Subject: Benchtop robot for two-part glue

Hello,

Our customers bond small housings and electronics by hand with two-part epoxy, and their beads vary too much. We want to offer them a three-axis desktop glue dispensing robot, about 300 a year. We would like to buy it at around 5,000 euros each.

It has to cover a working space of 500 mm left to right, 300 mm front to back and 100 mm in height. The work and its fixture weigh up to 10 kg, and the head needs to carry 3 kg of cameras or tools besides the glue valve. We need 500 mm/s in the plane, reached within 0.2 s, and 300 mm/s in height. Beads should repeat within 0.05 mm.

Fixtures bolt down with M4 screws on a 20 mm grid. Fixture and part together stand up to 110 mm high, but some parts lie flat on the table, and the nozzle must reach those too after a short change-over.

The customer's metering pumps deliver resin and hardener in the right ratio, at up to 6 bar, through two 6 mm hoses. The valve must take the disposable static mixers they stock, which have a bell inlet held by a 7/8-14 UNF nut. Nothing may cure inside the robot between mixers, and the nozzle must not drip when the bead ends.

The robot stands on an ordinary indoor bench with a 230 V socket and shop air at 5 bar. Please keep it within 900 mm wide, 750 mm deep and 850 mm high, with everything that hangs on it, and under 50 kg so that two people can lift it. Operators teach it from a hand-held unit.

A stop button at the front must take the power off the motors, and the head must not fall at a stop or a power cut. Technicians should reach the electrics without tipping the machine over.

Kind regards

# The design

**What has to move, and how hard**

Two loads settle the drives. The table with its carriage comes to about 1 kg, so with 10 kg of work 11 kg moves front to back. The head axis, its motor and the valve weigh about 6 kg. With 3 kg of tools, 9 kg moves sideways. Reaching 500 mm/s in 0.2 s means 2.5 m/s². The table then needs 11 × 2.5 = 28 N, and the head 23 N, plus about 10 N of friction each. In height, the carriage with its plates, the valve and the tools weighs about 47 N.

**A fixed bridge over a moving table**

An arm on one column is the cheapest layout, but 9 kg at 500 mm puts 44 N m on its root, and its droop changes along the stroke. A bridge that travels over still work must be driven on both sides, and adds some 9 kg of beam and columns to the 9 kg of head. I choose a fixed bridge with the table moving beneath it.

The table is only 150 mm square. At 8 mm thick it weighs about 0.5 kg, where a 500 × 300 plate would weigh 3.2 kg and ride along on every job. Wide work brings its own fixture plate, which passes between the columns, 640 mm apart.

The beam carries the head off to one side. 3 kg at the nozzle, 157 mm ahead of the beam's middle, twists it with 4.6 N m. So the beam has a closed box behind its rails and is 100 × 102 mm overall. It is bolted and dowelled to both columns. The X motor lies inside the box, and goes in through a window in the rear wall beside the right column, closed by a vented cover.

**One belt drive, used three times**

A ball screw of 10 mm lead would have to turn at 3,000 rpm for 500 mm/s, where a stepper has little torque left. A 20-tooth HTD 3M pulley moves the belt 60 mm a turn, so 500 rpm is enough. At 6,400 microsteps a turn, one step is 0.0094 mm.

Servos with encoders would notice lost steps, but the price aim speaks against three of them. NEMA 23 steppers run open loop from an optical home sensor on each axis. X and Y have 1.2 N m holding torque. I count on half of it when running: 0.6 N m / 9.55 mm = 63 N, against the 38 N needed.

Each run of belt is set to 85 N, so neither goes slack at 63 N. The pulley can then see 2 × 85 + 63 = 233 N, and on Z, with its 99 N, 269 N. That is much for a motor's front bearing, so a small ball bearing in a dowelled bracket supports the pulley's outer end. Each axis has two size 12 profile rails with two blocks on each, and the rails lie against milled shoulders.

**Keeping the head up**

The Z motor is longer, with 1.9 N m holding. Half of that gives 0.95 / 0.00955 = 99 N against 47 N of weight. A belt does not hold itself, so a 2 N m power-off brake sits behind the motor and holds 2 / 0.00955 = 209 N. An extension spring takes 2.5 to 12 N off the belt. That is less than the bare head weighs, so at rest the load on the belt never changes sign.

**Two glues that meet only in the throwaway part**

A single shut-off after the mixing point would be simpler, but it would cure solid. So the valve has two separate paths, each with a 4 mm stainless rod through a PTFE lip seal. Air on a 14 mm piston drives the rod down 7 mm, until its neck lies in the seal and glue flows. When the rod rises it closes the path, then draws glue back. An adjuster shifts the end of the stroke by 2 mm either way, which changes the drawn-back volume by 2 × 12.6 = 25 mm³ a side. At 5 bar the return force is 0.5 × (154 − 12.6) = 71 N.

Within the valve's blocks, glue touches stainless steel, PTFE and EPDM. The outlet nose carries the 7/8-14 UNF thread and a taper that centres the mixer's bell. A blade keeps resin and hardener apart as far as the mixer's throat. An open yoke separates the air cylinder from the glue body, so a leaking packing shows, and can be tightened in place.

For flat parts the valve is pinned 20 or 40 mm lower on the tool plate, in dowel holes at the grid's pitch.

**A frame made of sawn lengths**

A cast base would need a pattern and large machining set-ups, and a welded one would need machining after it distorts. At 300 robots a year, the four deck strips alone use 4 × 0.492 × 300 = 590 m of one section. That justifies dies. So side members, front member, deck, columns, axis housings, covers and carriages are 6063 extrusions, sawn and drilled in jigs. Milling is left to the seats of rails, guide blocks and loads, the motor bores, and a few notches and windows. Both columns share a section, as do the X and Z covers and the X and Z carriages.

Plates that set the geometry (table, saddle, tool plate, valve plate) are milled from 6061. The steel panels, the home flags and the brackets of chain and regulator are laser-cut sheet, bent where needed, and small round parts are turned. Dowels hold the bridge and axes square, so assembly needs little measuring.

Two flat bars on edge carry the deck and the Y unit. With the table over one of them, 98 N in mid-span bends it by 0.07 mm.

**Leads, stop circuit and the drawer**

The table axis's leads stay in the base. The X motor's cable rises in the right column. The leads and two 4 mm air tubes for the head rise in the left one, run inside the beam and cross to the head in a cable chain.

Supply, drivers and control board stand on the steel floor, which is joined to the rear panel and slides out backwards by 420 mm on slack leads. The stop button cuts the coil of the relay that feeds the drivers, and with it the brake and the valve. Only the reset button pulls the relay in again.

Supply, drivers, sensors, rails, solenoid valve, filter regulator and pendant are bought.

**Order of building**

The base frame and deck come first. The Y and X axes get their rails, motor, belt and carriage on the bench. The Y unit is pinned to the cross members, then the left column, beam and right column go on. The saddle and the bare Z housing follow. The Z axis is fitted out there, and then takes the valve. The drawer is wired while it stands out behind, and goes in last. In service, mixers change with one nut, and each belt is tensioned by one jack screw after its slide's two lock screws are slackened.

**Against the brief**

- Travel 500 × 300 × 100 mm: met.
- 10 kg on the table: met for centred work, with 63 N of drive against 38 N and 0.07 mm of bend. Wide fixtures overhang, and their flex is to be tested.
- 3 kg on the head: met on force, 99 N of drive against 47 N. How far beam and rails give under it is to be tested.
- Speed and 0.2 s: the forces suffice on paper. In height, 300 mm/s takes 47 + 10 + 4.8 × 1.5 = 64 N of the 99 N, if reached as quickly. Motor torque at 500 rpm, and at 300 rpm in height, is to be tested.
- Repeat within 0.05 mm: to be tested. The step is fine enough, but belt stretch and friction decide.
- M4 on a 20 mm grid: met, with 60 threads. Four places are taken by the table's own screws.
- 110 mm of fixture and part: met, 127 mm under the raised nozzle with the valve in its top position.
- Flat parts: met with the valve lowered. At 40 mm lower the full stroke would drive the tip 13 mm below the table's top, so the controller must then end the stroke at 86.5 mm, with the tip 127 - 40 - 86.5 = 0.5 mm above the table. Whoever moves the valve is to key its new place in at the pendant. This limit isn't in the model yet, and needs a guard against a forgotten entry, which would drive the nozzle into the table.
- Mixer thread and hoses: met. Sealing at 6 bar and drip-free ends are to be tested.
- No curing inside: met by layout, as the two parts meet only in the mixer. Whether the nose's end stays clean there is to be tested.
- Size: met as drawn, about 790 wide, 665 deep and 750 high with gauge, pendant, cables and tubes. The two glue hoses aren't drawn, and their run to the head is to be worked out within these limits.
- Mass: 42 kg estimated, to be weighed.
- 230 V, 5 bar and hand-held teaching: met, by the 230 V supply, the regulator for 0.5 to 8.5 bar and the pendant.
- Stop button: missed. It takes the power off the motors, but through a single relay that is no certified safety relay. If its contact welds, the motors keep their power at a stop, so a safety relay with two monitored contactors in series must take its place and be tried before release; their room in the drawer, their wiring, the delay that keeps the contactors in until the brake grips, and their cost are to be worked out. The model still has the single relay and lacks the safety relay and both contactors.
- Head held at a power cut: met on force. The brake's timing is to be tested with the new contactors, which must stay in until it grips.
- Access to the electrics: met, but the robot must be pulled forward if a wall stands close behind.
- Price: not costed, so the 5,000 euros aren't shown. Parts, dies and labour must be added up before release. Open-loop steppers, one drive set, shared sections and the small table serve it.

Still open: a lost step goes unnoticed until the next homing. The buyer must be asked whether homing before each part is enough, or the motors need encoders. The spring's hooks are highly stressed, at an estimated 980 MPa, so the wire's grade must be set, their fatigue life worked out, and their life needs a test.

design.py (build123d, millimetres) builds the pieces and their assembly, and ends with product, the parts list, where each made piece names the folder of its shop programs. Its other words: bodies: what moves as one, the first standing still; joins: how the copies of a body hold; joints: a tree, each at 0 in the pose drawn; stops: copies that meet at the end of a range; couples: gears, screws, belts and cables; springs: their two ends; cables: drawn only; order: each copy with the way it comes from, and how far; show: about six seconds of the product at work; slings: cloth or cord fast to two bodies; carries: the load of its use; yearly: how many are made in a year; spec: the ratings, loads, sizes and flows of such a product; drives: what moves each axis; tools: tool points with their payload; tolerances: datums, sizes and fits that matter, by piece. Part 1 of 4:

FILE: design.py
"""Benchtop glue dispensing robot: 500 x 300 x 100 of travel, belt drives and a two-part suck-back valve."""
import math
from collections import defaultdict
from contextlib import contextmanager
from typing import NamedTuple

from build123d import *


# ---------------------------------------------------------------- sizes
# Stock
HEAVY, SHEET, THIN, SHIM = 2.28, 1.9, 1.52, 0.91
CROSS_W, CROSS_H = 19.05, 38.1  # flat bar of the cross members, on edge

# Base
FOOT, DECK = 15, 128  # underside and top of the base
HALF, DEPTH = 320, 500
SIDE_W = 27
INNER = HALF - SIDE_W
STRIP_W, STRIP_L, STRIP_H, STRIP_SKIN = 123, 492, 15, 3
STRIP_RIB, STAGGER = 57.5, 2.5  # screw ribs from a strip's middle; the screws of neighbouring ribs are staggered
STRIP_X = (INNER - 1.5 * STRIP_W, INNER - STRIP_W / 2)
CROSS_Y = (98, STRIP_L - 98)
CROSS_Z, CROSS_PIN_Z = DECK - STRIP_H - CROSS_H / 2, 84  # their middle, and the dowels in their ends
ROWS = (45, 103.5)  # the side members' two bolt rows
SLOPE_TOP, SLOPE_LOW = (-20, DECK), (-56, 88)
STEP_Y, STEP_Z = -42, 50
FRONT_PORTS = [(-13, 122), (-51, 81), (-50.5, 56), (-36.5, 20.5)]
ANGLE, ANGLE_T, ANGLE_L, ANGLE_HOLE = 25.4, 4.763, 18, 16  # corner brackets
FLOOR_Z, FLOOR_SLOT = FOOT + 3, 2.5  # the floor slides in the side members, and draws out with the rear panel
DRAWER_X, DRAWER_Z = (-180, 0, 180), 30  # the screws that join those two
FEET_X, FEET_Y = HALF - SIDE_W / 2, (45, 480)  # clear of the floor
SMALL_PORT = 10  # for the air supply and the Z sensor's lead
PORT_Y, PORT_Z, PORT_D = 420, 74, 25  # cable way from the base into each column
BUTTON_X, BUTTON_Y = 271, (26, 74, 122)
STOP_X = 258

# Bridge
COLUMN_Y, COLUMN_W, COLUMN_D, COLUMN_WALL = 360, 35, 102, 4
TOP = 510
COLUMN_BOLTS = (11, COLUMN_D - 11)
COLUMN_PINS = ((25, ROWS[0]), (COLUMN_D - 25, ROWS[1]))  # dowels that stand it upright
COLUMN_GROOVES = (18, COLUMN_D - 18)
NOTCH_Y, NOTCH_W, NOTCH_Z = 72, 14, (392, 446)
CAP_SCREWS = [(30, 7), (30, COLUMN_D - 7)]
BEAM_Z = 460
X_COVER_L, X_COVER_SCREW = 712, 350.5
BEAM_BOLT, BEAM_PIN = (41.5, -43), (43, -54)  # in the ends of the beam's closed box: across, and out from the housing's back
WINDOW, WINDOW_S, WINDOW_R = (80, 64), 274, 8  # the X motor goes in through the box's rear wall
BACK_COVER, BACK_SCREW = (90, 94), (60, 83)  # the cover of that window
SPARE_X, SPARE_D = -255, 16  # a plugged cable hole in the beam's top

# One linear axis, in its own frame: x along it, y across, z out from its back
HOUSING_W, HOUSING_H, HOUSING_T = 100, 42, 3.5
BEAM_D = COLUMN_D - HOUSING_H  # the box behind the X housing
CHANNEL, FLOOR_T, LEDGE = 20, 5, 12
END_BOLT = (41.5, 6)
COVER_W, COVER_RIB, COVER_SEAT, COVER_SINK = 80, 20, 48.6, 1
RAIL_U, RAIL_W, RAIL_PITCH, OVERRUN = 27, 12, 25, 4  # size 12 miniature profile rails
SHOULDER_U, SHOULDER_W, SHOULDER_H = RAIL_U + RAIL_W / 2, 2.5, 1.5  # the rails lie against these
BLOCK_L, BLOCK_H, BLOCK_HOLES = 34.7, 13, (15, 20)
CARRIAGE_L, CARRIAGE_TOP, TUNNEL = 90, 36, 32
BLOCK_S = CARRIAGE_L / 2 - BLOCK_L / 2 - 0.5
SEAT = LEDGE + BLOCK_H
EAR_U, EAR_W, EAR_TOP = 48, 55.5, 53
X_EARS, Z_EARS = (-37, 37), (-13, 37)
MOTOR_S, MOTOR_FLANGE, MOTOR_HOLES, MOTOR_PILOT = 56.4, 5, 47.14, 38.1  # NEMA 23
MOTOR_L, Z_MOTOR_L = 56, 76
BRAKE_D, BRAKE_L = 56, 40  # behind the Z motor
PITCH, TEETH, BELT_W, BELT_Z = 3, 20, 15, 11.5  # HTD 3M
PITCH_R = PITCH * TEETH / (2 * math.pi)
BELT_BACK, BELT_LAND, BELT_TIP = PITCH_R + 0.8, PITCH_R - 0.38, PITCH_R - 1.53
BELT_MID = BELT_Z + BELT_W / 2
WHEEL_Z, WHEEL_H, WHEEL_FLANGE = 10, 18, 23
JOURNAL_Z, ARM_W, ARM_TOP = WHEEL_Z + WHEEL_H + 1, 18, 35  # a 685 bearing carries the pulley's outer end in a bracket
HEEL_S, HEEL_W, HEEL_SCREW, HEEL_PIN = (20, 31), 36, 6, 14.5  # that bracket's foot
ARM_NOTCH = (14, 22, 6)  # the X carriage runs in over it, with room for the buffer's stroke: start, width and corners
NOTCH_FLARE = 7  # chamfers at that notch's mouth clear the bracket's foot
IDLER_D, BEARING_Z, SPACER_H, IDLER_RIB = 16, 12.5, 1.5, 1.2  # on two 685 bearings, 5 x 11 x 5
TIGHT_SEAT, FREE_SEAT, BEARING_LIP = 10.99, 11.02, 9.5  # of these bearings
SLIDE_T, SLIDE_W, SLIDE_S, LUG_S, LUG_H = 4.5, 32, (-22, 10), -13, 11  # belt tensioner
LOCK_S, LOCK_U, JACK_S, JACK_T, JACK_Z = -14, 10.5, -28.5, 8, 7
TAKE_UP, LET_OFF, KEY_HOLE = 2, 4, 6  # the idler's travel, and the way for the jack screw's key
JAW_L, JAW_U, JAW_Z, JAW_SCREWS = 26, (0.5, 10.1), (FLOOR_T + 1, TUNNEL + 1), [(-7.5, 4.5), (7.5, 4.5)]  # belt clamp
STRAP_W, STRAP_SCREWS = 25.4, 20
SENSOR_U, FORK_S, SENSOR_TAB = 32, 14, 6.5  # home sensor, from the carriage's end
SLEEVE_D, SLEEVE_FLANGE = 6, (9, 2)  # the grommet of its lead
FLAG_U, FLAG_Z, FLAG_SCREW_Z = (26, 20), (23.5, 35.5), 32
BUFFER_U, BUFFER_Z, BUFFER_H, BUFFER_GAP = 30, 28.5, 10, 2  # on the carriage's ends
END_STOP = (12, 16, 23)

# Y unit and table
Y_W, Y_H, KEEL = 120, 34.5, 5
Y_LOW_SCREW, Y_TOP_SCREW = (44.5, 9.7), (55.5, 30)  # across, and above the deck
Y_GROOVE = 14  # along the housing's sides
CHEEK_U, CHEEK_TOP, CHEEK_S, CHEEK_NECK = 67.5, 43, (-25, 25), 31
TABLE, TABLE_T, GRID = 150, 8, 20

# Z unit
HEAD_X = -2
SADDLE_T, SADDLE_H, SADDLE_SCREWS = 8, 112, (81, 70)
Z_MID, Z_END_T = 477, 10
PLATE_W, PLATE_H, PLATE_T, PLATE_Z = 112, 152, 10, 476
MOUNT_X, MOUNT_Z = 25.5, range(420, 541, GRID)
MOUNT_PIN_X = 10  # dowel holes between them: the valve can be pinned 20 or 40 lower, for flat work on the bare table
ADAPTER_W, ADAPTER_H, ADAPTER_T, ADAPTER_Z = 72, 60, 8, 500
POST_L, POST_GROOVE, POST_TOP, POST_LOW = 14, 10, (4, 36), (12, 48)  # spring posts: along and out
SPRING_D, SPRING_WIRE, SPRING_COILS, SPRING_FREE = 8, 0.8, 114, 92  # its length over the coils; with 1.5 N wound in, it takes 2.5 to 12 N off the head

# Valve
VALVE_W, VALVE_D, ROD_X = 42, 32, 9.5
STROKE, SETTING = 7, 2  # the adjusters change the stroke by SETTING either way
MANIFOLD_Z, BODY_Z, YOKE_Z, CYLINDER_Z, CAP_Z, VALVE_TOP = 438, 452, 478, 504, 535, 544
SEAL_Z = BODY_Z - THIN
STACK, STACK_PIN = (33, 24), 7  # stack screws, and the dowels that line up the bores
YOKE_LOW, YOKE_HIGH, SPINE = 5, 6, 8
SPINE_Z, SPINE_PIN = (485.5, 495.5), 16
BORE, BORE_FLOOR, ROD_D, NECK_D = 14, 3.5, 4, 2.5
RING_SEAT, FACE_SEAT, FACE_GROOVE = (6.5, 1.8), 0.8, (12, 8.8)  # O-ring seats
LIP_D, LIP_H, PACKING_H, GLAND_NOSE = 7, 2.2, 3, 1.5  # the rods' PTFE seals, and the glands' reach into their seats
WASHER_D, WASHER_T, BALL_D, GALLERY_D = 11, 1, 3, 2.2  # the seals of adjusters and galleries
ROD_TIP, ROD_NECK, ROD_THREAD = 449.5, (456.3, 470.5), 6
PISTON_Z, PISTON_HEAD, PISTON_RING = CYLINDER_Z + BORE_FLOOR + STROKE, (5, 13), 9
PISTON_H = CAP_Z - SETTING - PISTON_Z  # at the longest stroke it meets the cap, before a seal leaves its bore
AIR_PORTS = ((-5, 510.5), (5, 531))  # y and z: shut, open
GLUE_Z, GALLERY_Z, OUTLET_X = 462, 445, 4
G18, G18_PITCH = 9.73, 0.907  # G1/8 pipe thread
NOSE_D, NOSE_PITCH, NOSE_NECK, NOSE_THREAD = 22.225, 1.814, 16, (6, 12)  # 7/8-14 UNF, for the nut of a bell mixer, which has 2 of thread left to draw the bell home
NOSE_L, BLADE_L, BLADE_T = 18, 4.5, 1.6  # a blade parts resin and hardener as far as the mixer's throat, and clears a bell that is drawn home
NUT_Z, NUT_H, NUT_AF = 407.5, 24.5, 28.575
HEX, SMALL_HEX = 9.525, 7.938
GLAND_H, GLAND_GAP, LOCK_NUT_H, ADJUSTER_L, ADJUSTER_HEAD = 8, 1, 11, 24.5, 7
MIXER_Z, MIXER_L, MIXER_D, MIXER_BORE = 423.5, 122.5, 7.6, 4.8
BELL_D, BELL_H, BELL_BORE, BELL_TAPER = 18.5, 5, 15.6, 0.05  # the mixer's bell, with a mouth of 1 in 10
ELEMENTS, ELEMENT_L, THROAT = 24, 4, 10
ELBOW_OUT, ELBOW_REACH = 11.5, 15.5
TEE_H, TEE_PORT = 36, 6.5
TEES = ((6, -5, 589), (11, 8, 619))  # Y connectors: x, y from the valve's axis, and z
TEE_TIE_Z = 647

# Cable chain
CHAIN_Y, CHAIN_W, CHAIN_H, CHAIN_PITCH, CHAIN_WALL = 425, 29, 18, 26, 1.2
CHAIN_X, CHAIN_RAMP = -170, 52
RISER_X = CHAIN_X - CHAIN_RAMP + 10  # the cables leave the beam under the chain's fixed end
CHAIN_LANES = [CHAIN_Y + y for y in (-8, -3.3, 1, 5.3, 9.3)]  # Z motor, Z sensor, the two air tubes and the brake
CHAIN_ANGLES = (0,) * 13 + (32, 54, 72, 92, 124, 142, 166, 180, 188, 193, 195, 180)
CHAIN_PINS = [(CHAIN_X, TOP + CHAIN_H / 2 + 0.6)]
for angle in CHAIN_ANGLES:
    CHAIN_PINS.append((CHAIN_PINS[-1][0] + CHAIN_PITCH * math.cos(math.radians(angle)), CHAIN_PINS[-1][1] + CHAIN_PITCH * math.sin(math.radians(angle))))
CHAIN_SHELF = round(CHAIN_PINS[-1][1] - CHAIN_H / 2 - 0.6, 1)  # top of the bracket under its moving end
CHAIN_SCREWS = [[(x, CHAIN_Y + y) for y in (-7, 7)] for x in (CHAIN_X - 15, HEAD_X + 8)]
SHELF_SCREW = (39, 22)  # across, and below the shelf

# Air set and pendant
REGULATOR = (-355, 312, 101)  # its shoulder under the bracket
AIR_Z, AIR_Y = 81, 346
REGULATOR_SCREW = (14, 115)
HOOK_Z, HOOK_L, HOOK_W, HOOK_SCREW = 406, 28, 26, (7, 19)

# Electrics on the floor and the rear panel
TRAY = FLOOR_Z + SHEET
SUPPLY, SUPPLY_HOLES = (-150, 330), (50, 150)
FILTER, FILTER_HOLES = (-250, 385), 60
DRIVERS, DRIVER_HOLES = [(160, y) for y in (390, 290, 190)], 112
RELAY, RELAY_HOLES = (160, 80), 44
SOLENOID, SOLENOID_HOLES = (-231, 170), [(-8, -9), (8, -9)]
EARTH, PANEL_EARTH_Z = (-215, 460), 100
BOARD, BOARD_SIZE, BOARD_T, STANDOFF = (-10, 150), (160, 100), 1.6, 12
BOARD_HOLES = [*((x, y) for x in (-75, 75) for y in (-45, 45)), (-14, 18), (14, -18)]  # the inner two bear the push on the plugs
PLUGS = {"power": (-60, 41), "fan": (-42, 42), "X home": (-26, 42), "Z home": (-9, 42), "Y home": (8, 42), "pendant": (28, 42), "io": (50, 42),
         "X": (72, 24), "Y": (72, 4), "Z": (72, -16), "stop": (58, -42), "start": (14, -42), "reset": (28, -42), "purge": (42, -42), "valve": (-60, -42),
         "brake": (-38, -42), "drives": (-17, -41), "relay": (-1, -42)}
PANEL_Z, INLET_X, FUSE_X, FAN_X, FAN_HOLES, SIGNAL_X, SOCKET_X = 70, -245, -120, 130, 50, 215, 255


class Stage(NamedTuple):
    """A linear axis: where it lies, and the places along it."""
    name: str
    place: Location
    length: float
    idler: float
    motor: float
    middle: float  # of the travel
    travel: float
    carriage: float
    home: int  # the end that has the sensor
    on: str
    moves: str
    leads: float  # the way its motor is turned
    motor_l: float = MOTOR_L


def facing(origin, z_dir, x_dir=None):
    return Location(Plane(origin=origin, x_dir=x_dir, z_dir=z_dir))


RIGHT, LEFT, BACK, FRONT, UP, DOWN = (1, 0, 0), (-1, 0, 0), (0, 1, 0), (0, -1, 0), (0, 0, 1), (0, 0, -1)
X_BACK = COLUMN_Y + HOUSING_H
Z_BACK = X_BACK - EAR_TOP - SADDLE_T
VALVE_Y = Z_BACK - EAR_TOP - PLATE_T - ADAPTER_T - VALVE_D / 2
X = Stage("X", facing((0, X_BACK, BEAM_Z), FRONT, RIGHT), 2 * HALF, -282, 282, 0, 500, HEAD_X, -1, "frame", "X carriage", -90)
Y = Stage("Y", facing((0, DEPTH / 2, DECK - KEEL), UP, BACK), DEPTH, -214, 218, -1, 300, -141, -1, "frame", "table", 0)
Z = Stage("Z", facing((HEAD_X, Z_BACK, Z_MID), FRONT, UP), 292, -109.5, 112.5, -22, 100, 28, 1, "X carriage", "Z carriage", 180, Z_MOTOR_L)
STAGES = (X, Y, Z)

# ---------------------------------------------------------------- holes, outlines and flanges
THREADS = {3: 0.5, 4: 0.7, 5: 0.8, 6: 1, 8: 1.25}
CLEARANCE = {3: 3.4, 4: 4.5, 5: 5.5, 6: 6.6}
COUNTERBORE = {3: 6, 4: 8, 5: 9.5}
CLINCH = {3: (4.2, 6.3, 1.5), 4: (5.4, 7.9, 2)}  # self-clinching nuts: hole, body and height
DOWELS = {3: (10, 4.5), 4: (10, 4), 6: (24, 14)}  # ISO 2338: length, and how far they stand proud
PRESS, SLIP, REAM_SHORT = -0.02, 0.03, 0.6  # their reamed holes, and the drilled depth that the reamer leaves
DOWEL_ZONE = 0.05  # the position that the jigs hold for the dowel holes of columns and seal plate
POINT = 0.3  # length of a drill's point, in diameters
LOW, HIGH = (Align.CENTER, Align.CENTER, Align.MIN), (Align.CENTER, Align.CENTER, Align.MAX)


class Holes(NamedTuple):
    """Like holes, drilled along way from the mouths at."""
    d: float
    depth: float
    way: tuple
    at: list
    tap: float = 0
    pitch: float = 0
    thread: float = 0
    bore: tuple = ()  # counterbore: diameter, depth
    sink: float = 0  # countersink diameter
    ream: float = 0


def tapped(m, thread, way, at, through=False, pitch=0, spare=3, **more):
    pitch = pitch or THREADS[m]
    thread, spare = (thread + 2 * pitch, 1.6) if through else (thread, spare)
    return Holes(round(m - pitch + 0.01, 1), round(thread + spare * pitch + 0.05, 1), way, at, m, pitch, round(thread, 2), **more)


def clear(m, wall, way, at, sunk=0, sink=0):
    return Holes(CLEARANCE[m], wall + 0.5, way, at, bore=(COUNTERBORE[m], sunk) if sunk else (), sink=sink)


def reamed(d, fit, depth, way, at):
    return Holes(d - 0.2, round(depth + 0.5 + REAM_SHORT, 2), way, at, sink=d + 0.8, ream=d + fit)


def pressed(d, way, at, wall=0):
    """Holes that hold dowels: blind, or through that wall."""
    return reamed(d, PRESS, wall or DOWELS[d][0] - DOWELS[d][1], way, at)


def slipped(d, way, at, wall=0):
    """Holes that go over dowels."""
    return reamed(d, SLIP, wall or DOWELS[d][1], way, at)


def far_ends(holes, wall):
    """The lead-ins at the other ends of dowel holes that are reamed right through."""
    return Holes(holes.d, REAM_SHORT, tuple(-v for v in holes.way), [tuple(Vector(at) + Vector(holes.way) * wall) for at in holes.at], sink=holes.sink)


def clinched(m, way, at):
    """Holes in sheet for self-clinching nuts or standoffs; way is that of the screws."""
    return Holes(CLINCH[m][0], SHEET + 0.5, way, at)


def grid(dx, dy, z=0, x=0, y=0):
    return [(x + i * dx / 2, y + j * dy / 2, z) for i in (-1, 1) for j in (-1, 1)]


def outline(corners, mode=Mode.ADD):
    """Adds a closed outline to the open sketch; a corner is (x, y) or (x, y, radius)."""
    face = Face(Wire.make_polygon([c[:2] for c in corners]))
    for x, y, radius in (c for c in corners if len(c) == 3):
        face = face.fillet_2d(radius, [face.vertices().sort_by_distance((x, y, 0))[0]])
    add(face, mode=mode)


def flipped(corners):
    return [(-c[0], *c[1:]) for c in reversed(corners)]


def both_sides(half):
    return half + flipped(half)


def rounded(w, h, r=0):
    return [(i * w / 2, j * h / 2, r)[:3 if r else 2] for i, j in ((1, -1), (1, 1), (-1, 1), (-1, -1))]


def turned(corners):
    """A solid of revolution about z from corners (radius, z)."""
    with BuildPart(mode=Mode.PRIVATE) as part:
        with BuildSketch(Plane.XZ):
            outline(corners)
        revolve(axis=Axis.Z)
    return part.part


def drill(holes):
    """Cuts the holes from the open part."""
    for h in holes:
        r = (h.tap or h.ream or h.d) / 2
        mouth = h.bore[0] / 2 if h.bore else r
        side = [(h.sink / 2, 0), (mouth, mouth - h.sink / 2)] if h.sink else [(mouth, 0)]
        if h.bore:
            side += [(mouth, -h.bore[1]), (r, -h.bore[1])]
        if h.tap or h.ream:
            side += [(x, -(h.thread or h.depth - REAM_SHORT)) for x in (r, h.d / 2)]
        cutter = turned([(0, 0), *side, (h.d / 2, -h.depth), (0, -h.depth - POINT * h.d)])
        with Locations(*[facing(at, -Vector(h.way)) for at in h.at]):
            add(cutter, mode=Mode.SUBTRACT)


def flange(middle, out, width, height, t):
    """Bends a flange up from the edge of the open sheet, with an inside radius of t; its outer face lies 2 t beyond middle."""
    plane = Plane(origin=(*middle, 0), x_dir=out, z_dir=Vector(out).cross(Vector(UP)))
    with BuildSketch(plane, mode=Mode.PRIVATE) as section:
        outline([(-t, 0), (2 * t, 0, 2 * t), (2 * t, height), (t, height), (t, t, t), (-t, t)])
    extrude(section.sketch, amount=width / 2, both=True)


# ---------------------------------------------------------------- base
SIDE_SECTION = [(0, FOOT, 1), (0, DECK, 1), (-SIDE_W, DECK, 0.5), (-SIDE_W, FLOOR_Z + FLOOR_SLOT + 3, 1), (-SIDE_W - 6, FLOOR_Z + FLOOR_SLOT + 3, 0.5), (-SIDE_W - 6, FLOOR_Z + FLOOR_SLOT, 0.5),
                (-SIDE_W, FLOOR_Z + FLOOR_SLOT), (-SIDE_W, FLOOR_Z), (-SIDE_W - 14, FLOOR_Z, 0.5), (-SIDE_W - 14, FOOT, 0.5)]
SIDE_VOIDS = [[(-wall, low, 2), (-wall, high, 2), (3 - SIDE_W, high, 2), (3 - SIDE_W, low, 2)]
              for wall, low, high in ((3, FOOT + 10, ROWS[0] - 6), (3, ROWS[0] + 6, ROWS[1] - 6), (5, ROWS[1] + 6, DECK - 3))]


def side_holes(side):
    holes = {
        "column": tapped(6, 14, (-side, 0, 0), [(0, COLUMN_Y + y, z) for y in COLUMN_BOLTS for z in ROWS]),
        "column pins": pressed(4, (-side, 0, 0), [(0, COLUMN_Y + y, z) for y, z in COLUMN_PINS]),
        "cross pins": slipped(4, (side, 0, 0), [(-side * SIDE_W, y, CROSS_PIN_Z) for y in CROSS_Y]),
        "cross": clear(6, SIDE_W, (-side, 0, 0), [(0, y, ROWS[1]) for y in CROSS_Y], sink=13.5),
        "bracket": tapped(6, 10, (side, 0, 0), [(-side * SIDE_W, ANGLE_HOLE, z) for z in ROWS]),
        "cables": Holes(PORT_D, SIDE_W + 1, (-side, 0, 0), [(0, PORT_Y, PORT_Z)]),
        "panel": tapped(4, 10, FRONT, [(-side * SIDE_W / 2, DEPTH, z) for z in ROWS]),
        "feet": tapped(6, 10, UP, [(side * (FEET_X - HALF), y, FOOT) for y in FEET_Y], through=True)}
    if side < 0:
        holes["regulator"] = tapped(4, 5, RIGHT, [(0, REGULATOR[1] + i * REGULATOR_SCREW[0], REGULATOR_SCREW[1]) for i in (-1, 1)], through=True)
        holes["air"] = Holes(SMALL_PORT, SIDE_W + 1, RIGHT, [(0, AIR_Y, AIR_Z)])
        holes["earth"] = tapped(4, 8, LEFT, [(SIDE_W, EARTH[1], ROWS[1])])
    return holes


def make_side_member(side):
    with BuildPart() as member:
        with BuildSketch(Plane.XZ):
            outline(SIDE_SECTION)
            for void in SIDE_VOIDS:
                outline(void, Mode.SUBTRACT)
        extrude(amount=-DEPTH)
        if side < 0:
            mirror(about=Plane.YZ, mode=Mode.REPLACE)
        drill(side_holes(side).values())
    return member.part


SLOPE = Vector(0, SLOPE_TOP[0] - SLOPE_LOW[0], SLOPE_TOP[1] - SLOPE_LOW[1]).normalized()
STOP_AT = facing((STOP_X, (SLOPE_TOP[0] + SLOPE_LOW[0]) / 2, (SLOPE_TOP[1] + SLOPE_LOW[1]) / 2), (0, -SLOPE.Z, SLOPE.Y), RIGHT)
FRONT_WALL = 3
FRONT_FACE = [(0, DECK, 0.5), (*SLOPE_TOP, 1), (*SLOPE_LOW, 1), (SLOPE_LOW[0], STEP_Z, 1), (STEP_Y, STEP_Z, 1), (STEP_Y, FOOT, 1), (0, FOOT, 0.5)]


def under_slope(y):
    return y, SLOPE_LOW[1] + (y - SLOPE_LOW[0]) * SLOPE.Z / SLOPE.Y - FRONT_WALL / SLOPE.Y


FRONT_SECTION = FRONT_FACE + [(0, 53, 1), (-8, 53, 1), (-8, 18, 1), (-31, 18, 1), (-31, 26, 2), (-39, 26, 1), (-39, 53, 2), (-45, 53, 1), (-45, 61, 2), (-53, 61, 1), (-53, 76, 1),
                              (-46, 76, 2), (-46, 86, 2), under_slope(-51), under_slope(-22), (-22, 116, 1), (-8, 116, 1), (-8, 96, 1), (0, 96, 1)]  # open to the rear
FRONT_HOLES = {
    "left": tapped(4, 8, RIGHT, [(-HALF, y, z) for y, z in FRONT_PORTS]),
    "right": tapped(4, 8, LEFT, [(HALF, y, z) for y, z in FRONT_PORTS]),
    "bracket": tapped(6, 8, FRONT, [(i * (INNER - ANGLE_HOLE), 0, z) for i in (-1, 1) for z in ROWS], through=True),
    "stop": Holes(22.5, FRONT_WALL + 0.5, (0, SLOPE.Z, -SLOPE.Y), [tuple(STOP_AT.position)])}


def make_front_member():
    with BuildPart() as member:
        with BuildSketch(Plane.YZ):
            outline(FRONT_SECTION)
        extrude(amount=HALF, both=True)
        drill(FRONT_HOLES.values())
    return member.part


def make_front_cap():
    with BuildPart() as cap:
        with BuildSketch():
            outline(FRONT_FACE)
            with Locations(*FRONT_PORTS):
                Circle(CLEARANCE[4] / 2, mode=Mode.SUBTRACT)
        extrude(amount=THIN)
    return cap.part


BRACKET_HOLES = [clear(6, ANGLE_T, FRONT, [(ANGLE_HOLE, ANGLE_T, 0)]), clear(6, ANGLE_T, LEFT, [(ANGLE_T, ANGLE_HOLE, 0)])]


def make_corner_bracket():
    with BuildPart() as bracket:
        with BuildSketch():
            outline([(0, 0), (ANGLE, 0), (ANGLE, ANGLE_T), (ANGLE_T, ANGLE_T), (ANGLE_T, ANGLE), (0, ANGLE)])
        extrude(amount=ANGLE_L / 2, both=True)
        drill(BRACKET_HOLES)
    return bracket.part


Y_BOLT_X = STRIP_X[0] - STRIP_RIB
CROSS_HOLES = {
    **{side: tapped(6, 15, (-side, 0, 0), [(side * INNER, 0, ROWS[1] - CROSS_Z)], spare=1.6) for side in (-1, 1)},
    **{f"pin {side}": pressed(4, (-side, 0, 0), [(side * INNER, 0, CROSS_PIN_Z - CROSS_Z)]) for side in (-1, 1)},
    "strips": clear(4, CROSS_H, UP, [(i * (STRIP_X[strip] + rib * STRIP_RIB), i * rib * STAGGER, -CROSS_H / 2) for i in (-1, 1) for strip, rib in ((0, 1), (1, -1), (1, 0))], sunk=19),
    "Y unit": clear(4, CROSS_H, UP, [(i * Y_BOLT_X, 0, -CROSS_H / 2) for i in (-1, 1)], sunk=19),
    "Y pin": pressed(6, DOWN, [(0, 0, CROSS_H / 2)])}


def make_cross_member():  # 10 kg on the table sink it by 0.07 at most
    with BuildPart() as member:
        Box(2 * INNER, CROSS_W, CROSS_H)
        drill(CROSS_HOLES.values())
    return member.part


STRIP_SECTION = both_sides([(4, -STRIP_H, 0.5), (4, -STRIP_SKIN, 1.5), (STRIP_RIB - 4, -STRIP_SKIN, 1), (STRIP_RIB - 4, -STRIP_H, 0.5), (STRIP_W / 2 - 0.1, -STRIP_H, 0.5), (STRIP_W / 2 - 0.1, 0, 0.5)])


def strip_holes(kind):
    """The holes of a right-hand strip; the left ones are turned end for end."""
    def ribs(*which, stagger=STAGGER):
        return [(rib * STRIP_RIB, y + rib * stagger - STRIP_L / 2, -STRIP_H) for rib in which for y in CROSS_Y]
    if kind == "inner":
        return [tapped(4, 8, UP, ribs(1)), clear(4, STRIP_H, UP, ribs(-1, stagger=0))]
    holes = [tapped(4, 8, UP, ribs(-1, 0))]
    if kind == "button":
        holes.append(Holes(19.5, STRIP_SKIN + 0.5, DOWN, [(BUTTON_X - STRIP_X[1], y - STRIP_L / 2, 0) for y in BUTTON_Y]))
    return holes


def make_deck_strip(kind):
    with BuildPart() as strip:
        with BuildSketch(Plane.XZ):
            outline(STRIP_SECTION)
        extrude(amount=STRIP_L / 2, both=True)
        drill(strip_holes(kind))
    return strip.part


def pair(centre, dx=0, dy=0):
    return [(centre[0] + i * dx / 2, centre[1] + i * dy / 2, SHEET) for i in (-1, 1)]


FLOOR_HOLES = {
    "board": clinched(3, DOWN, [(BOARD[0] + x, BOARD[1] + y, SHEET) for x, y in BOARD_HOLES]),
    "solenoid": clinched(3, DOWN, [(SOLENOID[0] + x, SOLENOID[1] + y, SHEET) for x, y in SOLENOID_HOLES]),
    "units": clinched(4, DOWN, [*(at for d in DRIVERS for at in pair(d, DRIVER_HOLES)), *pair(RELAY, RELAY_HOLES), *pair(FILTER, 0, FILTER_HOLES)]),
    "panel": clinched(4, FRONT, [(x, DEPTH, DRAWER_Z - FLOOR_Z) for x in DRAWER_X])}
SUPPLY_SCREWS = grid(*SUPPLY_HOLES, 0, *SUPPLY)


def make_floor():  # a drawer that carries the electrics
    with BuildPart() as floor:
        with BuildSketch():
            with Locations((0, (DEPTH + 0.5) / 2)):
                RectangleRounded(2 * INNER - 1, DEPTH - 0.5 - 4 * SHEET, 2)
            with Locations(*SUPPLY_SCREWS):
                Circle(CLEARANCE[4] / 2, mode=Mode.SUBTRACT)
            with Locations(EARTH):
                Circle(2, mode=Mode.SUBTRACT)
            with Locations((-100, 50)), GridLocations(12, 0, 14, 1):  # air inlet
                SlotOverall(50, 4, rotation=90, mode=Mode.SUBTRACT)
        extrude(amount=SHEET)
        flange((0, 0.5 + 2 * SHEET), FRONT, 520, 15, SHEET)
        flange((0, DEPTH - 2 * SHEET), BACK, 520, 21, SHEET)
        drill(FLOOR_HOLES.values())
    return floor.part


PANEL_AT = facing((0, DEPTH + SHEET, 0), FRONT, RIGHT)
PANEL_SCREWS = [(i * (HALF - SIDE_W / 2), z, 0) for i in (-1, 1) for z in ROWS]
FAN_SCREWS = grid(FAN_HOLES, FAN_HOLES, 0, FAN_X, PANEL_Z)
INLET_SCREWS = clinched(3, UP, [(INLET_X + i * 20, PANEL_Z, 0) for i in (-1, 1)])


def make_rear_panel():  # its top flange closes the deck
    edge, gap = DECK - 2 * SHEET, STRIP_X[0] - STRIP_W / 2
    with BuildPart() as panel:
        with BuildSketch():
            with Locations((0, (FOOT + edge) / 2)):
                RectangleRounded(2 * HALF, edge - FOOT, 2)
            with Locations(*PANEL_SCREWS, *[(x, DRAWER_Z) for x in DRAWER_X]):
                Circle(CLEARANCE[4] / 2, mode=Mode.SUBTRACT)
            with Locations((INLET_X, PANEL_Z)):
                RectangleRounded(27.5, 47.5, 1.5, mode=Mode.SUBTRACT)  # IEC C14 inlet with switch and fuse
            with Locations((SOCKET_X, PANEL_Z)):
                Circle(8.1, mode=Mode.SUBTRACT)  # GX16 socket of the pendant
            with Locations((SIGNAL_X, PANEL_Z), (FUSE_X, PANEL_Z)):
                Circle(6.15, mode=Mode.SUBTRACT)  # GX12 socket of the 24 V signals, and the fuse holder
            with Locations((EARTH[0], PANEL_EARTH_Z)):
                Circle(2, mode=Mode.SUBTRACT)
            with Locations(*FAN_SCREWS):
                Circle(2.6, mode=Mode.SUBTRACT)
            for y in range(-24, 25, 8):  # fan grille
                with Locations((FAN_X, PANEL_Z + y)):
                    SlotOverall(round(2 * math.sqrt(28 ** 2 - y ** 2)), 5, mode=Mode.SUBTRACT)
        extrude(amount=SHEET)
        for side in (-1, 1):
            flange((side * (gap + INNER) / 2, edge), BACK, INNER - gap - 1, DEPTH + SHEET - STRIP_L - 0.4, SHEET)
        drill([INLET_SCREWS])
    return panel.part


# ---------------------------------------------------------------- bridge
COLUMN_FACE = [(0, COLUMN_D, 1), (COLUMN_W, COLUMN_D, 1.5), (COLUMN_W, 0, 1.5), (0, 0, 1)]
COLUMN_SECTION = COLUMN_FACE + [(x, y + dy) for y in COLUMN_GROOVES for x, dy in ((0, -0.6), (1, -0.6), (1, 0.6), (0, 0.6))]
COLUMN_VOID = [(COLUMN_WALL, 3, 1), (25, 3, 1), (25, 12, 2), (COLUMN_W - 3, 12, 1), (COLUMN_W - 3, COLUMN_D - 12, 1), (25, COLUMN_D - 12, 2), (25, COLUMN_D - 3, 1), (COLUMN_WALL, COLUMN_D - 3, 1)]


def column_holes(side):
    inward, outward = (-side, 0, 0), (side, 0, 0)
    base = [(y, z) for y in COLUMN_BOLTS for z in ROWS]
    beam = [(HOUSING_H - z, BEAM_Z + i * u) for u, z in (END_BOLT, BEAM_BOLT) for i in (-1, 1)]
    pins = [*COLUMN_PINS, *((HOUSING_H - BEAM_PIN[1], BEAM_Z + i * BEAM_PIN[0]) for i in (-1, 1))]
    holes = {
        "base": clear(6, COLUMN_WALL, outward, [(0, *at) for at in base]),
        "beam": clear(5, COLUMN_WALL, outward, [(0, *at) for at in beam]),
        "pins": slipped(4, outward, [(0, *at) for at in pins], COLUMN_WALL),
        "base access": Holes(11, 11, inward, [(side * COLUMN_W, *at) for at in base]),
        "beam access": Holes(9.5, 11, inward, [(side * COLUMN_W, *at) for at in beam]),
        "cables": Holes(PORT_D, COLUMN_WALL + 1, outward, [(0, PORT_Y - COLUMN_Y, PORT_Z)]),
        "cover": tapped(4, 7, BACK, [(side * (X_COVER_SCREW - HALF), 0, BEAM_Z + i * COVER_RIB) for i in (-1, 1)]),
        "cap": tapped(3, 8, DOWN, [(side * x, y, TOP - THIN) for x, y in CAP_SCREWS]),
        "lower cap": tapped(3, 8, UP, [(side * x, y, FOOT) for x, y in CAP_SCREWS])}
    if side > 0:
        holes["hook"] = tapped(3, 3, inward, [(COLUMN_W, COLUMN_D / 2 + i * HOOK_SCREW[0], HOOK_Z + HOOK_SCREW[1]) for i in (-1, 1)], through=True)
    else:
        holes["jack"] = Holes(KEY_HOLE, COLUMN_W + 1, inward, [(-COLUMN_W, HOUSING_H - FLOOR_T - JACK_Z, BEAM_Z)])
    return holes


def make_column(side):
    with BuildPart() as column:
        with BuildSketch(Plane.XY.offset(FOOT)):
            outline(COLUMN_SECTION)
            outline(COLUMN_VOID, Mode.SUBTRACT)
        extrude(amount=TOP - THIN - FOOT)
        with BuildSketch(Plane.YZ), Locations((NOTCH_Y, sum(NOTCH_Z) / 2)):
            SlotOverall(NOTCH_Z[1] - NOTCH_Z[0], NOTCH_W, rotation=90)
        extrude(amount=COLUMN_WALL, mode=Mode.SUBTRACT)
        if side < 0:
            mirror(about=Plane.YZ, mode=Mode.REPLACE)
        drill(column_holes(side).values())
    return column.part


def make_column_cap():
    with BuildPart() as cap:
        with BuildSketch():
            outline(COLUMN_FACE)
            with Locations(*CAP_SCREWS):
                Circle(CLEARANCE[3] / 2, mode=Mode.SUBTRACT)
        extrude(amount=THIN)
    return cap.part


def make_beam_rear_cover():  # it closes the X motor's window
    with BuildPart() as cover:
        with BuildSketch():
            RectangleRounded(*BACK_COVER, 3)
            with GridLocations(*BACK_SCREW, 2, 2):
                Circle(CLEARANCE[4] / 2, mode=Mode.SUBTRACT)
            with GridLocations(10, 0, 7, 1):  # motor vents
                SlotOverall(50, 4, rotation=90, mode=Mode.SUBTRACT)
        extrude(amount=SHEET)
    return cover.part


# ---------------------------------------------------------------- linear axes
WALL_U = HOUSING_W / 2 - HOUSING_T
HOUSING_WALL = [(HOUSING_W / 2, HOUSING_H, 3), (WALL_U - 1, HOUSING_H, 1), (WALL_U - 1, 37, 1), (WALL_U, 36, 1), (WALL_U, LEDGE, 1)]
Y_WALL = [(46.5, 0, 1), (46.5, KEEL), (Y_W / 2, KEEL, 1), *((Y_W / 2 - x, Y_GROOVE + z) for x, z in ((0, -0.6), (1, -0.6), (1, 0.6), (0, 0.6))), (Y_W / 2, 23.5, 1), (41.5, 23.5, 1), (41.5, LEDGE, 0.5)]
BEAM_VOID = both_sides([(36, 3 - BEAM_D, 2), (36, -37, 2), (WALL_U, -37, 1), (WALL_U, 0, 1)])  # the closed box keeps the beam from twisting


def housing_section(stage, stock=0):
    """The extrusion has stock on the rails' seats and shoulders."""
    wall = Y_WALL if stage is Y else [(HOUSING_W / 2, -BEAM_D if stage is X else 0, 1), *HOUSING_WALL]
    shoulder = [(SHOULDER_U + SHOULDER_W, LEDGE), (SHOULDER_U + SHOULDER_W, LEDGE + SHOULDER_H), (SHOULDER_U - stock, LEDGE + SHOULDER_H), (SHOULDER_U - stock, LEDGE + stock)]
    return both_sides([*wall, *shoulder, (CHANNEL, LEDGE + stock), (CHANNEL, FLOOR_T, 1)])


def rail_length(stage):
    return stage.travel + CARRIAGE_L + 2 * OVERRUN


def rail_holes(stage):
    count = int(rail_length(stage) - 10) // RAIL_PITCH + 1
    return [(k - (count - 1) / 2) * RAIL_PITCH for k in range(count)]


def travel_end(stage, way):
    """Where the carriage's end stands at that end of the travel."""
    return stage.middle + way * (stage.travel + CARRIAGE_L) / 2


def fork(stage):
    return travel_end(stage, stage.home) + stage.home * FORK_S, stage.home * SENSOR_U


SHELF_S, HEEL_MID = CHAIN_SHELF - SHELF_SCREW[1] - Z_MID, sum(HEEL_S) / 2


def housing_holes(stage):
    s, u = fork(stage)
    holes = {
        "rails": tapped(3, 7.5, DOWN, [(stage.middle + x, i * RAIL_U, LEDGE) for i in (-1, 1) for x in rail_holes(stage)]),
        "pilot": Holes(MOTOR_PILOT + 0.1, FLOOR_T + 1, UP, [(stage.motor, 0, 0)], sink=MOTOR_PILOT + 1.1),
        "motor": tapped(4, LEDGE, DOWN, grid(MOTOR_HOLES, MOTOR_HOLES, LEDGE, stage.motor), through=True),
        "bracket": tapped(4, FLOOR_T, DOWN, [(stage.motor + HEEL_MID, i * HEEL_SCREW, FLOOR_T) for i in (-1, 1)], through=True),
        "bracket pins": slipped(3, DOWN, [(stage.motor + HEEL_MID, i * HEEL_PIN, FLOOR_T) for i in (-1, 1)], FLOOR_T),
        "slide": tapped(4, FLOOR_T, DOWN, [(stage.idler + LOCK_S, i * LOCK_U, FLOOR_T) for i in (-1, 1)], through=True),
        "jack": tapped(4, FLOOR_T, DOWN, [(stage.idler + JACK_S, i * LOCK_U, FLOOR_T) for i in (-1, 1)], through=True),
        "stops": tapped(5, LEDGE, DOWN, [(travel_end(stage, i) + i * (BUFFER_H + BUFFER_GAP + END_STOP[0] / 2), -stage.home * BUFFER_U, LEDGE) for i in (-1, 1)], through=True),
        "sensor": tapped(3, 6, DOWN, [(s + stage.home * SENSOR_TAB, u + i * 3.5, LEDGE) for i in (-1, 1)]),
        "lead": Holes(SLEEVE_D, LEDGE + 0.5, DOWN, [(s, u, LEDGE)], bore=SLEEVE_FLANGE)}
    m, thread, bolts = (4, 10, [(Y_LOW_SCREW[0], Y_LOW_SCREW[1] + KEEL)]) if stage is Y else (5, 13, [END_BOLT, BEAM_BOLT] if stage is X else [END_BOLT])
    for name, way in (("near", 1), ("far", -1)):
        holes[name] = tapped(m, thread, (way, 0, 0), [(-way * stage.length / 2, i * y, z) for y, z in bolts for i in (-1, 1)])
        if stage is X:
            holes[f"{name} pins"] = pressed(4, (way, 0, 0), [(-way * stage.length / 2, i * BEAM_PIN[0], BEAM_PIN[1]) for i in (-1, 1)])
    if stage is X:
        holes["cover"] = tapped(4, 7.5, UP, grid(*BACK_SCREW, -BEAM_D, WINDOW_S))
        holes["chain"] = tapped(3, HOUSING_T, FRONT, [(x, HOUSING_W / 2, X_BACK - y) for x, y in CHAIN_SCREWS[0]], through=True)
        holes["cables"] = Holes(PORT_D, HOUSING_T + 0.5, FRONT, [(RISER_X, HOUSING_W / 2, X_BACK - CHAIN_Y)], sink=PORT_D + 2)
        holes["spare"] = Holes(SPARE_D, HOUSING_T + 0.5, FRONT, [(SPARE_X, HOUSING_W / 2, X_BACK - CHAIN_Y)])
    if stage is Y:
        holes["deck"] = tapped(4, 12.5, UP, [(y - DEPTH / 2, i * Y_BOLT_X, KEEL) for y in CROSS_Y for i in (-1, 1)])
        holes["pins"] = slipped(6, UP, [(y - DEPTH / 2, 0, 0) for y in CROSS_Y], FLOOR_T)
    if stage is Z:
        holes["saddle"] = clear(5, LEDGE, DOWN, grid(*SADDLE_SCREWS[::-1], LEDGE, BEAM_Z - Z_MID), sunk=6.5)
        holes["pins"] = slipped(4, UP, [(BEAM_Z - Z_MID + i * SADDLE_SCREWS[1] / 2, 0, 0) for i in (-1, 1)], FLOOR_T)
        holes["shelf"] = tapped(4, 7.5, UP, [(SHELF_S, i * SHELF_SCREW[0], 0) for i in (-1, 1)])
    return holes


def make_housing(stage):
    with BuildPart() as housing:
        with BuildSketch(Plane.YZ):
            outline(housing_section(stage))
            if stage is X:
                outline(BEAM_VOID, Mode.SUBTRACT)
        extrude(amount=stage.length / 2, both=True)
        if stage is X:
            with BuildSketch(Plane.XY.offset(-BEAM_D)), Locations((WINDOW_S, 0)):
                RectangleRounded(*WINDOW, WINDOW_R)
            extrude(amount=4, mode=Mode.SUBTRACT)
        with Locations((stage.middle, 0, LEDGE)), GridLocations(rail_length(stage) + stage.length, 0, 2, 1):  # the shoulders end with the rails
            Box(stage.length, 2 * (SHOULDER_U + SHOULDER_W) + 2, SHOULDER_H + 1, align=LOW, mode=Mode.SUBTRACT)
        drill(housing_holes(stage).values())
    return housing.part


COVER_SECTION = [(0, 54, 190), *both_sides([(COVER_RIB - 5, 47.5, 1), (COVER_RIB - 5, HOUSING_H, 0.5), (COVER_RIB + 5, HOUSING_H, 0.5), (COVER_RIB + 5, 46.4, 1), (37.5, 44.3, 0.5), (37.5, HOUSING_H, 0.5),
                                            (COVER_W / 2, HOUSING_H, 0.5), (COVER_W / 2, 46, 1.5)][::-1])]
COVERS = {"X": (X_COVER_L, X_COVER_SCREW), "Z": (Z.length + 2 * Z_END_T + 2, (Z.length + Z_END_T) / 2)}  # length, and the screws from the middle


def cover_holes(name):
    return clear(4, 8, DOWN, grid(2 * COVERS[name][1], 2 * COVER_RIB, COVER_SEAT + COVER_SINK), sink=11)


def make_cover(name):
    with BuildPart() as cover:
        with BuildSketch(Plane.YZ):
            outline(COVER_SECTION)
        extrude(amount=COVERS[name][0] / 2, both=True)
        drill([cover_holes(name)])
    return cover.part


Y_COVER_SECTION = both_sides([(51.5, KEEL + Y_H - 2.5, 1), (51.5, 32, 1), (Y_W / 2, 32, 0.5), (Y_W / 2, KEEL + Y_H, 2)])
Y_COVER_HOLES = [tapped(3, 8, (way, 0, 0), [(-way * DEPTH / 2, i * Y_TOP_SCREW[0], KEEL + Y_TOP_SCREW[1]) for i in (-1, 1)]) for way in (1, -1)]


def make_y_cover():
    with BuildPart() as cover:
        with BuildSketch(Plane.YZ):
            outline(Y_COVER_SECTION)
        extrude(amount=DEPTH / 2, both=True)
        drill(Y_COVER_HOLES)
    return cover.part


def make_y_end_plate():
    with BuildPart() as plate:
        with BuildSketch():
            outline(both_sides([(Y_W / 2, 0.2, 2.5), (Y_W / 2, Y_H, 2.5)]))
            for m, (x, y) in ((3, Y_TOP_SCREW), (4, Y_LOW_SCREW)):
                with Locations((-x, y), (x, y)):
                    Circle(CLEARANCE[m] / 2, mode=Mode.SUBTRACT)
        extrude(amount=THIN)
    return plate.part


Z_END_OUTLINE = both_sides([(HOUSING_W / 2, 0, 1), (HOUSING_W / 2, HOUSING_H, 3)])
Z_END_HOLES = {
    "housing": clear(5, Z_END_T, DOWN, [(i * END_BOLT[0], END_BOLT[1], Z_END_T) for i in (-1, 1)], sunk=5.5),
    "cover": tapped(4, 8, FRONT, [(i * COVER_RIB, HOUSING_H, Z_END_T / 2) for i in (-1, 1)]),
    "jack": Holes(KEY_HOLE, Z_END_T + 0.5, DOWN, [(0, FLOOR_T + JACK_Z, Z_END_T)]),
    "post": tapped(4, 8.5, RIGHT, [(-HOUSING_W / 2, POST_TOP[1], POST_TOP[0])])}


def make_z_end_plate():
    with BuildPart() as plate:
        with BuildSketch():
            outline(Z_END_OUTLINE)
        extrude(amount=Z_END_T)
        drill(Z_END_HOLES.values())
    return plate.part


BLOCKS, BLOCK_LAND = grid(2 * BLOCK_S, 2 * RAIL_U), (14, 42)


def carriage_section(stage, stock=0):
    """The extrusion has stock where the blocks and the load bear."""
    def land(start, end, z, rise):
        return [(start, z), (start, z + rise), (end, z + rise), (end, z)] if stock else []
    seat = [(13, TUNNEL, 0.5), (13, SEAT, 0.5), *land(*BLOCK_LAND, SEAT, -stock)]
    groove = [(JAW_U[0] - 0.15, TUNNEL), (JAW_U[0] - 0.15, JAW_Z[1]), (JAW_U[1] + 0.15, JAW_Z[1]), (JAW_U[1] + 0.15, TUNNEL)]  # it seats the belt's jaw
    if stage is Y:
        return both_sides([*seat, (63, SEAT, 1), (63, 19, 0.5), (68, 19, 1), (71.5, 23, 1), (71.5, CHEEK_TOP, 0.5), *land(70.8, 63.7, CHEEK_TOP, stock), (63, CHEEK_TOP, 0.5), (63, CHEEK_NECK, 1),
                           (50, CHEEK_NECK, 0.8), (50, CARRIAGE_TOP, 1)]) + groove
    return both_sides([*seat, (44, SEAT, 1), (44, 43, 0.5), (EAR_W, 43, 1), (EAR_W, EAR_TOP, 1), *land(54, 42.5, EAR_TOP, stock), (41, EAR_TOP, 1), (41, CARRIAGE_TOP, 0.8)]) + groove

def carriage_holes(stage):
    holes = {
        "blocks": clear(3, CARRIAGE_TOP - SEAT, DOWN, [at for x, y, _ in BLOCKS for at in grid(*BLOCK_HOLES, CARRIAGE_TOP, x, y)], sunk=6),
        "clamp": clear(3, CARRIAGE_TOP - JAW_Z[1], DOWN, [(x, y, CARRIAGE_TOP) for x, y in JAW_SCREWS], sink=0 if stage is X else 6.8),
        **{f"buffer {i}": tapped(4, 11.5, (-i, 0, 0), [(i * CARRIAGE_L / 2, -stage.home * BUFFER_U, BUFFER_Z)]) for i in (-1, 1)},
        "flag": tapped(3, 5, (-stage.home, 0, 0), [(stage.home * CARRIAGE_L / 2, stage.home * u, FLAG_SCREW_Z) for u in FLAG_U])}
    if stage is Y:
        holes["load"] = tapped(4, 10, DOWN, [(s, i * CHEEK_U, CHEEK_TOP) for s in CHEEK_S for i in (-1, 1)])
        holes["pins"] = pressed(4, DOWN, [(0, i * CHEEK_U, CHEEK_TOP) for i in (-1, 1)])
    else:
        holes["pins"] = pressed(4, DOWN, [(0, i * EAR_U, EAR_TOP) for i in (-1, 1)])
        holes["load"] = tapped(5, 10, DOWN, [(s, i * EAR_U, EAR_TOP) for s in (X_EARS if stage is X else Z_EARS) for i in (-1, 1)], through=True)
    if stage is Z:
        holes["post"] = tapped(4, 8.5, BACK, [(POST_LOW[0], -EAR_W, POST_LOW[1])])
    return holes


def make_carriage(stage):
    with BuildPart() as carriage:
        with BuildSketch(Plane.YZ):
            outline(carriage_section(stage))
        extrude(amount=CARRIAGE_L / 2, both=True)
        if stage is X:
            with BuildSketch(Plane.XY.offset(TUNNEL)), Locations((ARM_NOTCH[0], 0)):
                RectangleRounded(CARRIAGE_L / 2, *ARM_NOTCH[1:], align=(Align.MIN, Align.CENTER))
            extrude(amount=CARRIAGE_TOP - TUNNEL, mode=Mode.SUBTRACT)
            with BuildSketch(Plane.XY.offset(SEAT)), Locations((CARRIAGE_L / 2, 0)):
                RegularPolygon(ARM_NOTCH[1] / 2 + NOTCH_FLARE, 4)
            extrude(amount=CARRIAGE_TOP - SEAT, mode=Mode.SUBTRACT)
        drill(carriage_holes(stage).values())
    return carriage.part


END_STOP_OUTLINE, END_STOP_HOLE = rounded(*END_STOP[:2], 1), clear(5, END_STOP[2], DOWN, [(0, 0, END_STOP[2])], sunk=5.2)


def make_end_stop():  # the carriage's buffer meets it square
    with BuildPart() as stop:
        with BuildSketch():
            outline(END_STOP_OUTLINE)
        extrude(amount=END_STOP[2])
        drill([END_STOP_HOLE])
    return stop.part


BEARINGS = (BEARING_Z, BEARING_Z + 5 + SPACER_H)
IDLER_RIM = [(WHEEL_FLANGE / 2, 0), (WHEEL_FLANGE / 2, 1), (IDLER_D / 2, 1), (IDLER_D / 2, WHEEL_H - 1), (WHEEL_FLANGE / 2, WHEEL_H - 1), (WHEEL_FLANGE / 2, WHEEL_H)]
IDLER_SEATS = [[(bore / 2 + 0.4, mouth), (bore / 2, mouth + inward), (bore / 2, floor - WHEEL_Z), (BEARING_LIP / 2, floor - WHEEL_Z)]
               for bore, mouth, inward, floor in ((TIGHT_SEAT, WHEEL_H, -0.4, BEARINGS[1]), (FREE_SEAT, 0, 0.4, BEARINGS[1] - IDLER_RIB))]


def make_idler():  # one bearing is pressed against the rib; the other finds its own place, clear of it, and is bonded there
    with BuildPart() as idler:
        with BuildSketch(Plane.XZ):
            outline([*IDLER_RIM, *IDLER_SEATS[0], *reversed(IDLER_SEATS[1])])
        revolve(axis=Axis.Z)
    return idler.part


SPACER_D, SPACER_BORE = 6.8, 5.2


def make_idler_spacer():  # it bears on the inner rings only
    with BuildPart() as spacer:
        Cylinder(SPACER_D / 2, SPACER_H, align=LOW)
        Hole(SPACER_BORE / 2)
    return spacer.part


JOURNAL_PROFILE = [(0, -8), (3.62, -8), (4.02, -7.6), (4.02, -1), (4.6, -1), (4.6, -0.4), (SPACER_D / 2, -0.4), (SPACER_D / 2, 0), (2.503, 0), (2.503, 4.6), (2.1, 5), (0, 5)]


def make_pulley_journal():  # pressed into the pulley up to its collar, it stops on the motor shaft's end; its bearing seat is 5 k5
    with BuildPart() as journal:
        with BuildSketch(Plane.XZ):
            outline(JOURNAL_PROFILE)
        revolve(axis=Axis.Z)
    return journal.part


ARM_T, HEEL_H = ARM_TOP - JOURNAL_Z, ARM_TOP - FLOOR_T
ARM_OUTLINE = [(x, i * y, r) for i in (1, -1) for x, y, r in [(HEEL_S[1], HEEL_W / 2, 2), (HEEL_S[0], HEEL_W / 2, 2), (HEEL_S[0], ARM_W / 2, 6), (-ARM_W / 2, ARM_W / 2, 8)][::i]]
ARM_HOLES = {
    "seat": Holes(FREE_SEAT, ARM_T + 0.5, DOWN, [(0, 0, ARM_T)], sink=FREE_SEAT + 0.8),
    "pins": pressed(3, DOWN, [(HEEL_MID, i * HEEL_PIN, HEEL_H) for i in (-1, 1)]),
    "screws": clear(4, HEEL_H, UP, [(HEEL_MID, i * HEEL_SCREW, 0) for i in (-1, 1)], sunk=4.4)}


def make_pulley_bracket():  # it lies on its back here; its bearing floats in a through bore, since the motor's locate the shaft
    with BuildPart() as bracket:
        with BuildSketch():
            outline(ARM_OUTLINE)
        extrude(amount=HEEL_H)
        with Locations((HEEL_S[0], 0, ARM_T)):
            Box(HEEL_S[0] + ARM_W, HEEL_W, HEEL_H, align=(Align.MAX, Align.CENTER, Align.MIN), mode=Mode.SUBTRACT)
        drill(ARM_HOLES.values())
    return bracket.part


SLIDE_OUTLINE = [(SLIDE_S[1], -SLIDE_W / 2, 3), (SLIDE_S[1], SLIDE_W / 2, 3), (SLIDE_S[0], SLIDE_W / 2, 1), (SLIDE_S[0], -SLIDE_W / 2, 1)]
LUG_W, BOSS_H = 8, BEARING_Z - FLOOR_T
SLOT_S, SLOT_PLAY = LOCK_S + (TAKE_UP - LET_OFF) / 2, TAKE_UP + LET_OFF
SLIDE_HOLES = {
    "axle": tapped(5, BOSS_H, DOWN, [(0, 0, BOSS_H)], through=True),
    "jack": tapped(4, LUG_S - SLIDE_S[0], RIGHT, [(SLIDE_S[0], 0, JACK_Z)], through=True)}


def make_idler_slide():
    with BuildPart() as slide:
        with BuildSketch():
            outline(SLIDE_OUTLINE)
            with Locations((SLOT_S, -LOCK_U), (SLOT_S, LOCK_U)):
                SlotCenterToCenter(SLOT_PLAY, CLEARANCE[4], mode=Mode.SUBTRACT)
        extrude(amount=SLIDE_T)
        Cylinder(SPACER_D / 2, BOSS_H, align=LOW)
        with Locations(((SLIDE_S[0] + LUG_S) / 2, 0, 0)):
            Box(LUG_S - SLIDE_S[0], LUG_W, LUG_H, align=LOW)
        drill(SLIDE_HOLES.values())
    return slide.part


JACK_HOLES = {"floor": clear(4, LUG_H, DOWN, [(0, i * LOCK_U, LUG_H) for i in (-1, 1)]), "jack": clear(4, JACK_T, RIGHT, [(-JACK_T / 2, 0, JACK_Z)])}


def make_jack_block():
    with BuildPart() as block:
        with BuildSketch():
            outline(rounded(JACK_T, SLIDE_W, 1))
        extrude(amount=LUG_H)
        drill(JACK_HOLES.values())
    return block.part


JAW_FACE, BED_W, GROOVE_W, GROOVE_H = round(BELT_LAND, 1), BELT_W + 0.6, 1.6, 1.3
JAW_GROOVES = [PITCH * (k - 3.5) for k in range(8)]
JAW_HOLES = {
    "carriage": tapped(3, 8, DOWN, [(x, y, JAW_Z[1]) for x, y in JAW_SCREWS]),
    "strap": clear(3, JAW_U[1] - JAW_U[0], BACK, [(0, JAW_U[0], BELT_MID + i * STRAP_SCREWS / 2) for i in (-1, 1)])}


def make_belt_jaw():  # eight teeth of an HTD 3M belt wedge in its grooves; its bed is 0.25 shallower than the belt's back is thick
    with BuildPart() as jaw:
        with BuildSketch(Plane.XY.offset(JAW_Z[0])), Locations((0, sum(JAW_U) / 2)):
            Rectangle(JAW_L, JAW_U[1] - JAW_U[0])
        extrude(amount=JAW_Z[1] - JAW_Z[0])
        with Locations((0, JAW_FACE, BELT_MID)):
            Box(JAW_L, JAW_U[1], BED_W, align=(Align.CENTER, Align.MIN, Align.CENTER), mode=Mode.SUBTRACT)
        with BuildSketch(Plane.XZ.offset(-JAW_FACE)), Locations(*[(x, BELT_MID) for x in JAW_GROOVES]):
            SlotOverall(BED_W - 0.2, GROOVE_W, rotation=90)
        extrude(amount=GROOVE_H, mode=Mode.SUBTRACT)
        drill(JAW_HOLES.values())
    return jaw.part


STRAP_HOLES = tapped(3, HEAVY, UP, [(0, i * STRAP_SCREWS / 2, 0) for i in (-1, 1)], through=True)


def make_belt_strap():  # two screws draw it onto the belt's back
    with BuildPart() as strap:
        with BuildSketch():
            RectangleRounded(JAW_L, STRAP_W, 2)
        extrude(amount=HEAVY)
        drill([STRAP_HOLES])
    return strap.part


def make_home_flag():
    edge, width = SENSOR_U - 1.5 * SHIM, FLAG_Z[1] - FLAG_Z[0]
    with BuildPart() as flag:
        with BuildSketch():
            outline([(FLAG_U[1] - 4, FLAG_Z[0], 1), (edge, FLAG_Z[0]), (edge, FLAG_Z[1]), (FLAG_U[1] - 4, FLAG_Z[1], 1)])
            with Locations(*[(u, FLAG_SCREW_Z) for u in FLAG_U]):
                Circle(CLEARANCE[3] / 2, mode=Mode.SUBTRACT)
        extrude(amount=SHIM)
        flange((edge, sum(FLAG_Z) / 2), RIGHT, width, FORK_S + 2, SHIM)
    return flag.part


# ---------------------------------------------------------------- table and head plates
TABLE_OUTLINE = both_sides([(TABLE / 2 - 5, -TABLE / 2), (TABLE / 2, 5 - TABLE / 2), (TABLE / 2, TABLE / 2 - 5), (TABLE / 2 - 5, TABLE / 2)])
TABLE_SCREWS = [(i * CHEEK_U, s, TABLE_T) for s in CHEEK_S for i in (-1, 1)]
TABLE_GRID = [((i - 3.5) * GRID, (j - 3.5) * GRID, TABLE_T) for j in range(8) for i in range(8)]
TABLE_HOLES = {
    "carriage": clear(4, TABLE_T, DOWN, TABLE_SCREWS, sunk=4.4),
    "pins": slipped(4, UP, [(i * CHEEK_U, 0, 0) for i in (-1, 1)]),
    # four grid holes that would break into the counterbores are left out
    "grid": tapped(4, TABLE_T, DOWN, [at for at in TABLE_GRID if min(math.dist(at, s) for s in TABLE_SCREWS) > 7], through=True)}
EDGE = 0.3  # broken edges of the plates


def plate(corners, t, holes):
    """A milled plate with broken edges."""
    with BuildPart() as part:
        with BuildSketch():
            outline(corners)
        extrude(amount=t)
        chamfer(part.edges().group_by(Axis.Z)[-1], EDGE)
        drill(holes.values())
    return part.part


def make_table():
    return plate(TABLE_OUTLINE, TABLE_T, TABLE_HOLES)


SADDLE_OUTLINE = rounded(HOUSING_W, SADDLE_H, 3)
SADDLE_HOLES = {
    "carriage": clear(5, SADDLE_T, DOWN, grid(2 * X_EARS[1], 2 * EAR_U, SADDLE_T), sunk=5.2),
    "carriage pins": slipped(4, UP, [(0, i * EAR_U, 0) for i in (-1, 1)], SADDLE_T),
    "housing": tapped(5, SADDLE_T, DOWN, grid(*SADDLE_SCREWS, SADDLE_T), through=True),
    "housing pins": pressed(4, DOWN, [(0, i * SADDLE_SCREWS[1] / 2, SADDLE_T) for i in (-1, 1)], SADDLE_T)}


def make_saddle():  # it joins the Z unit to the X carriage
    return plate(SADDLE_OUTLINE, SADDLE_T, SADDLE_HOLES)


PLATE_OUTLINE = rounded(PLATE_W, PLATE_H, 7)
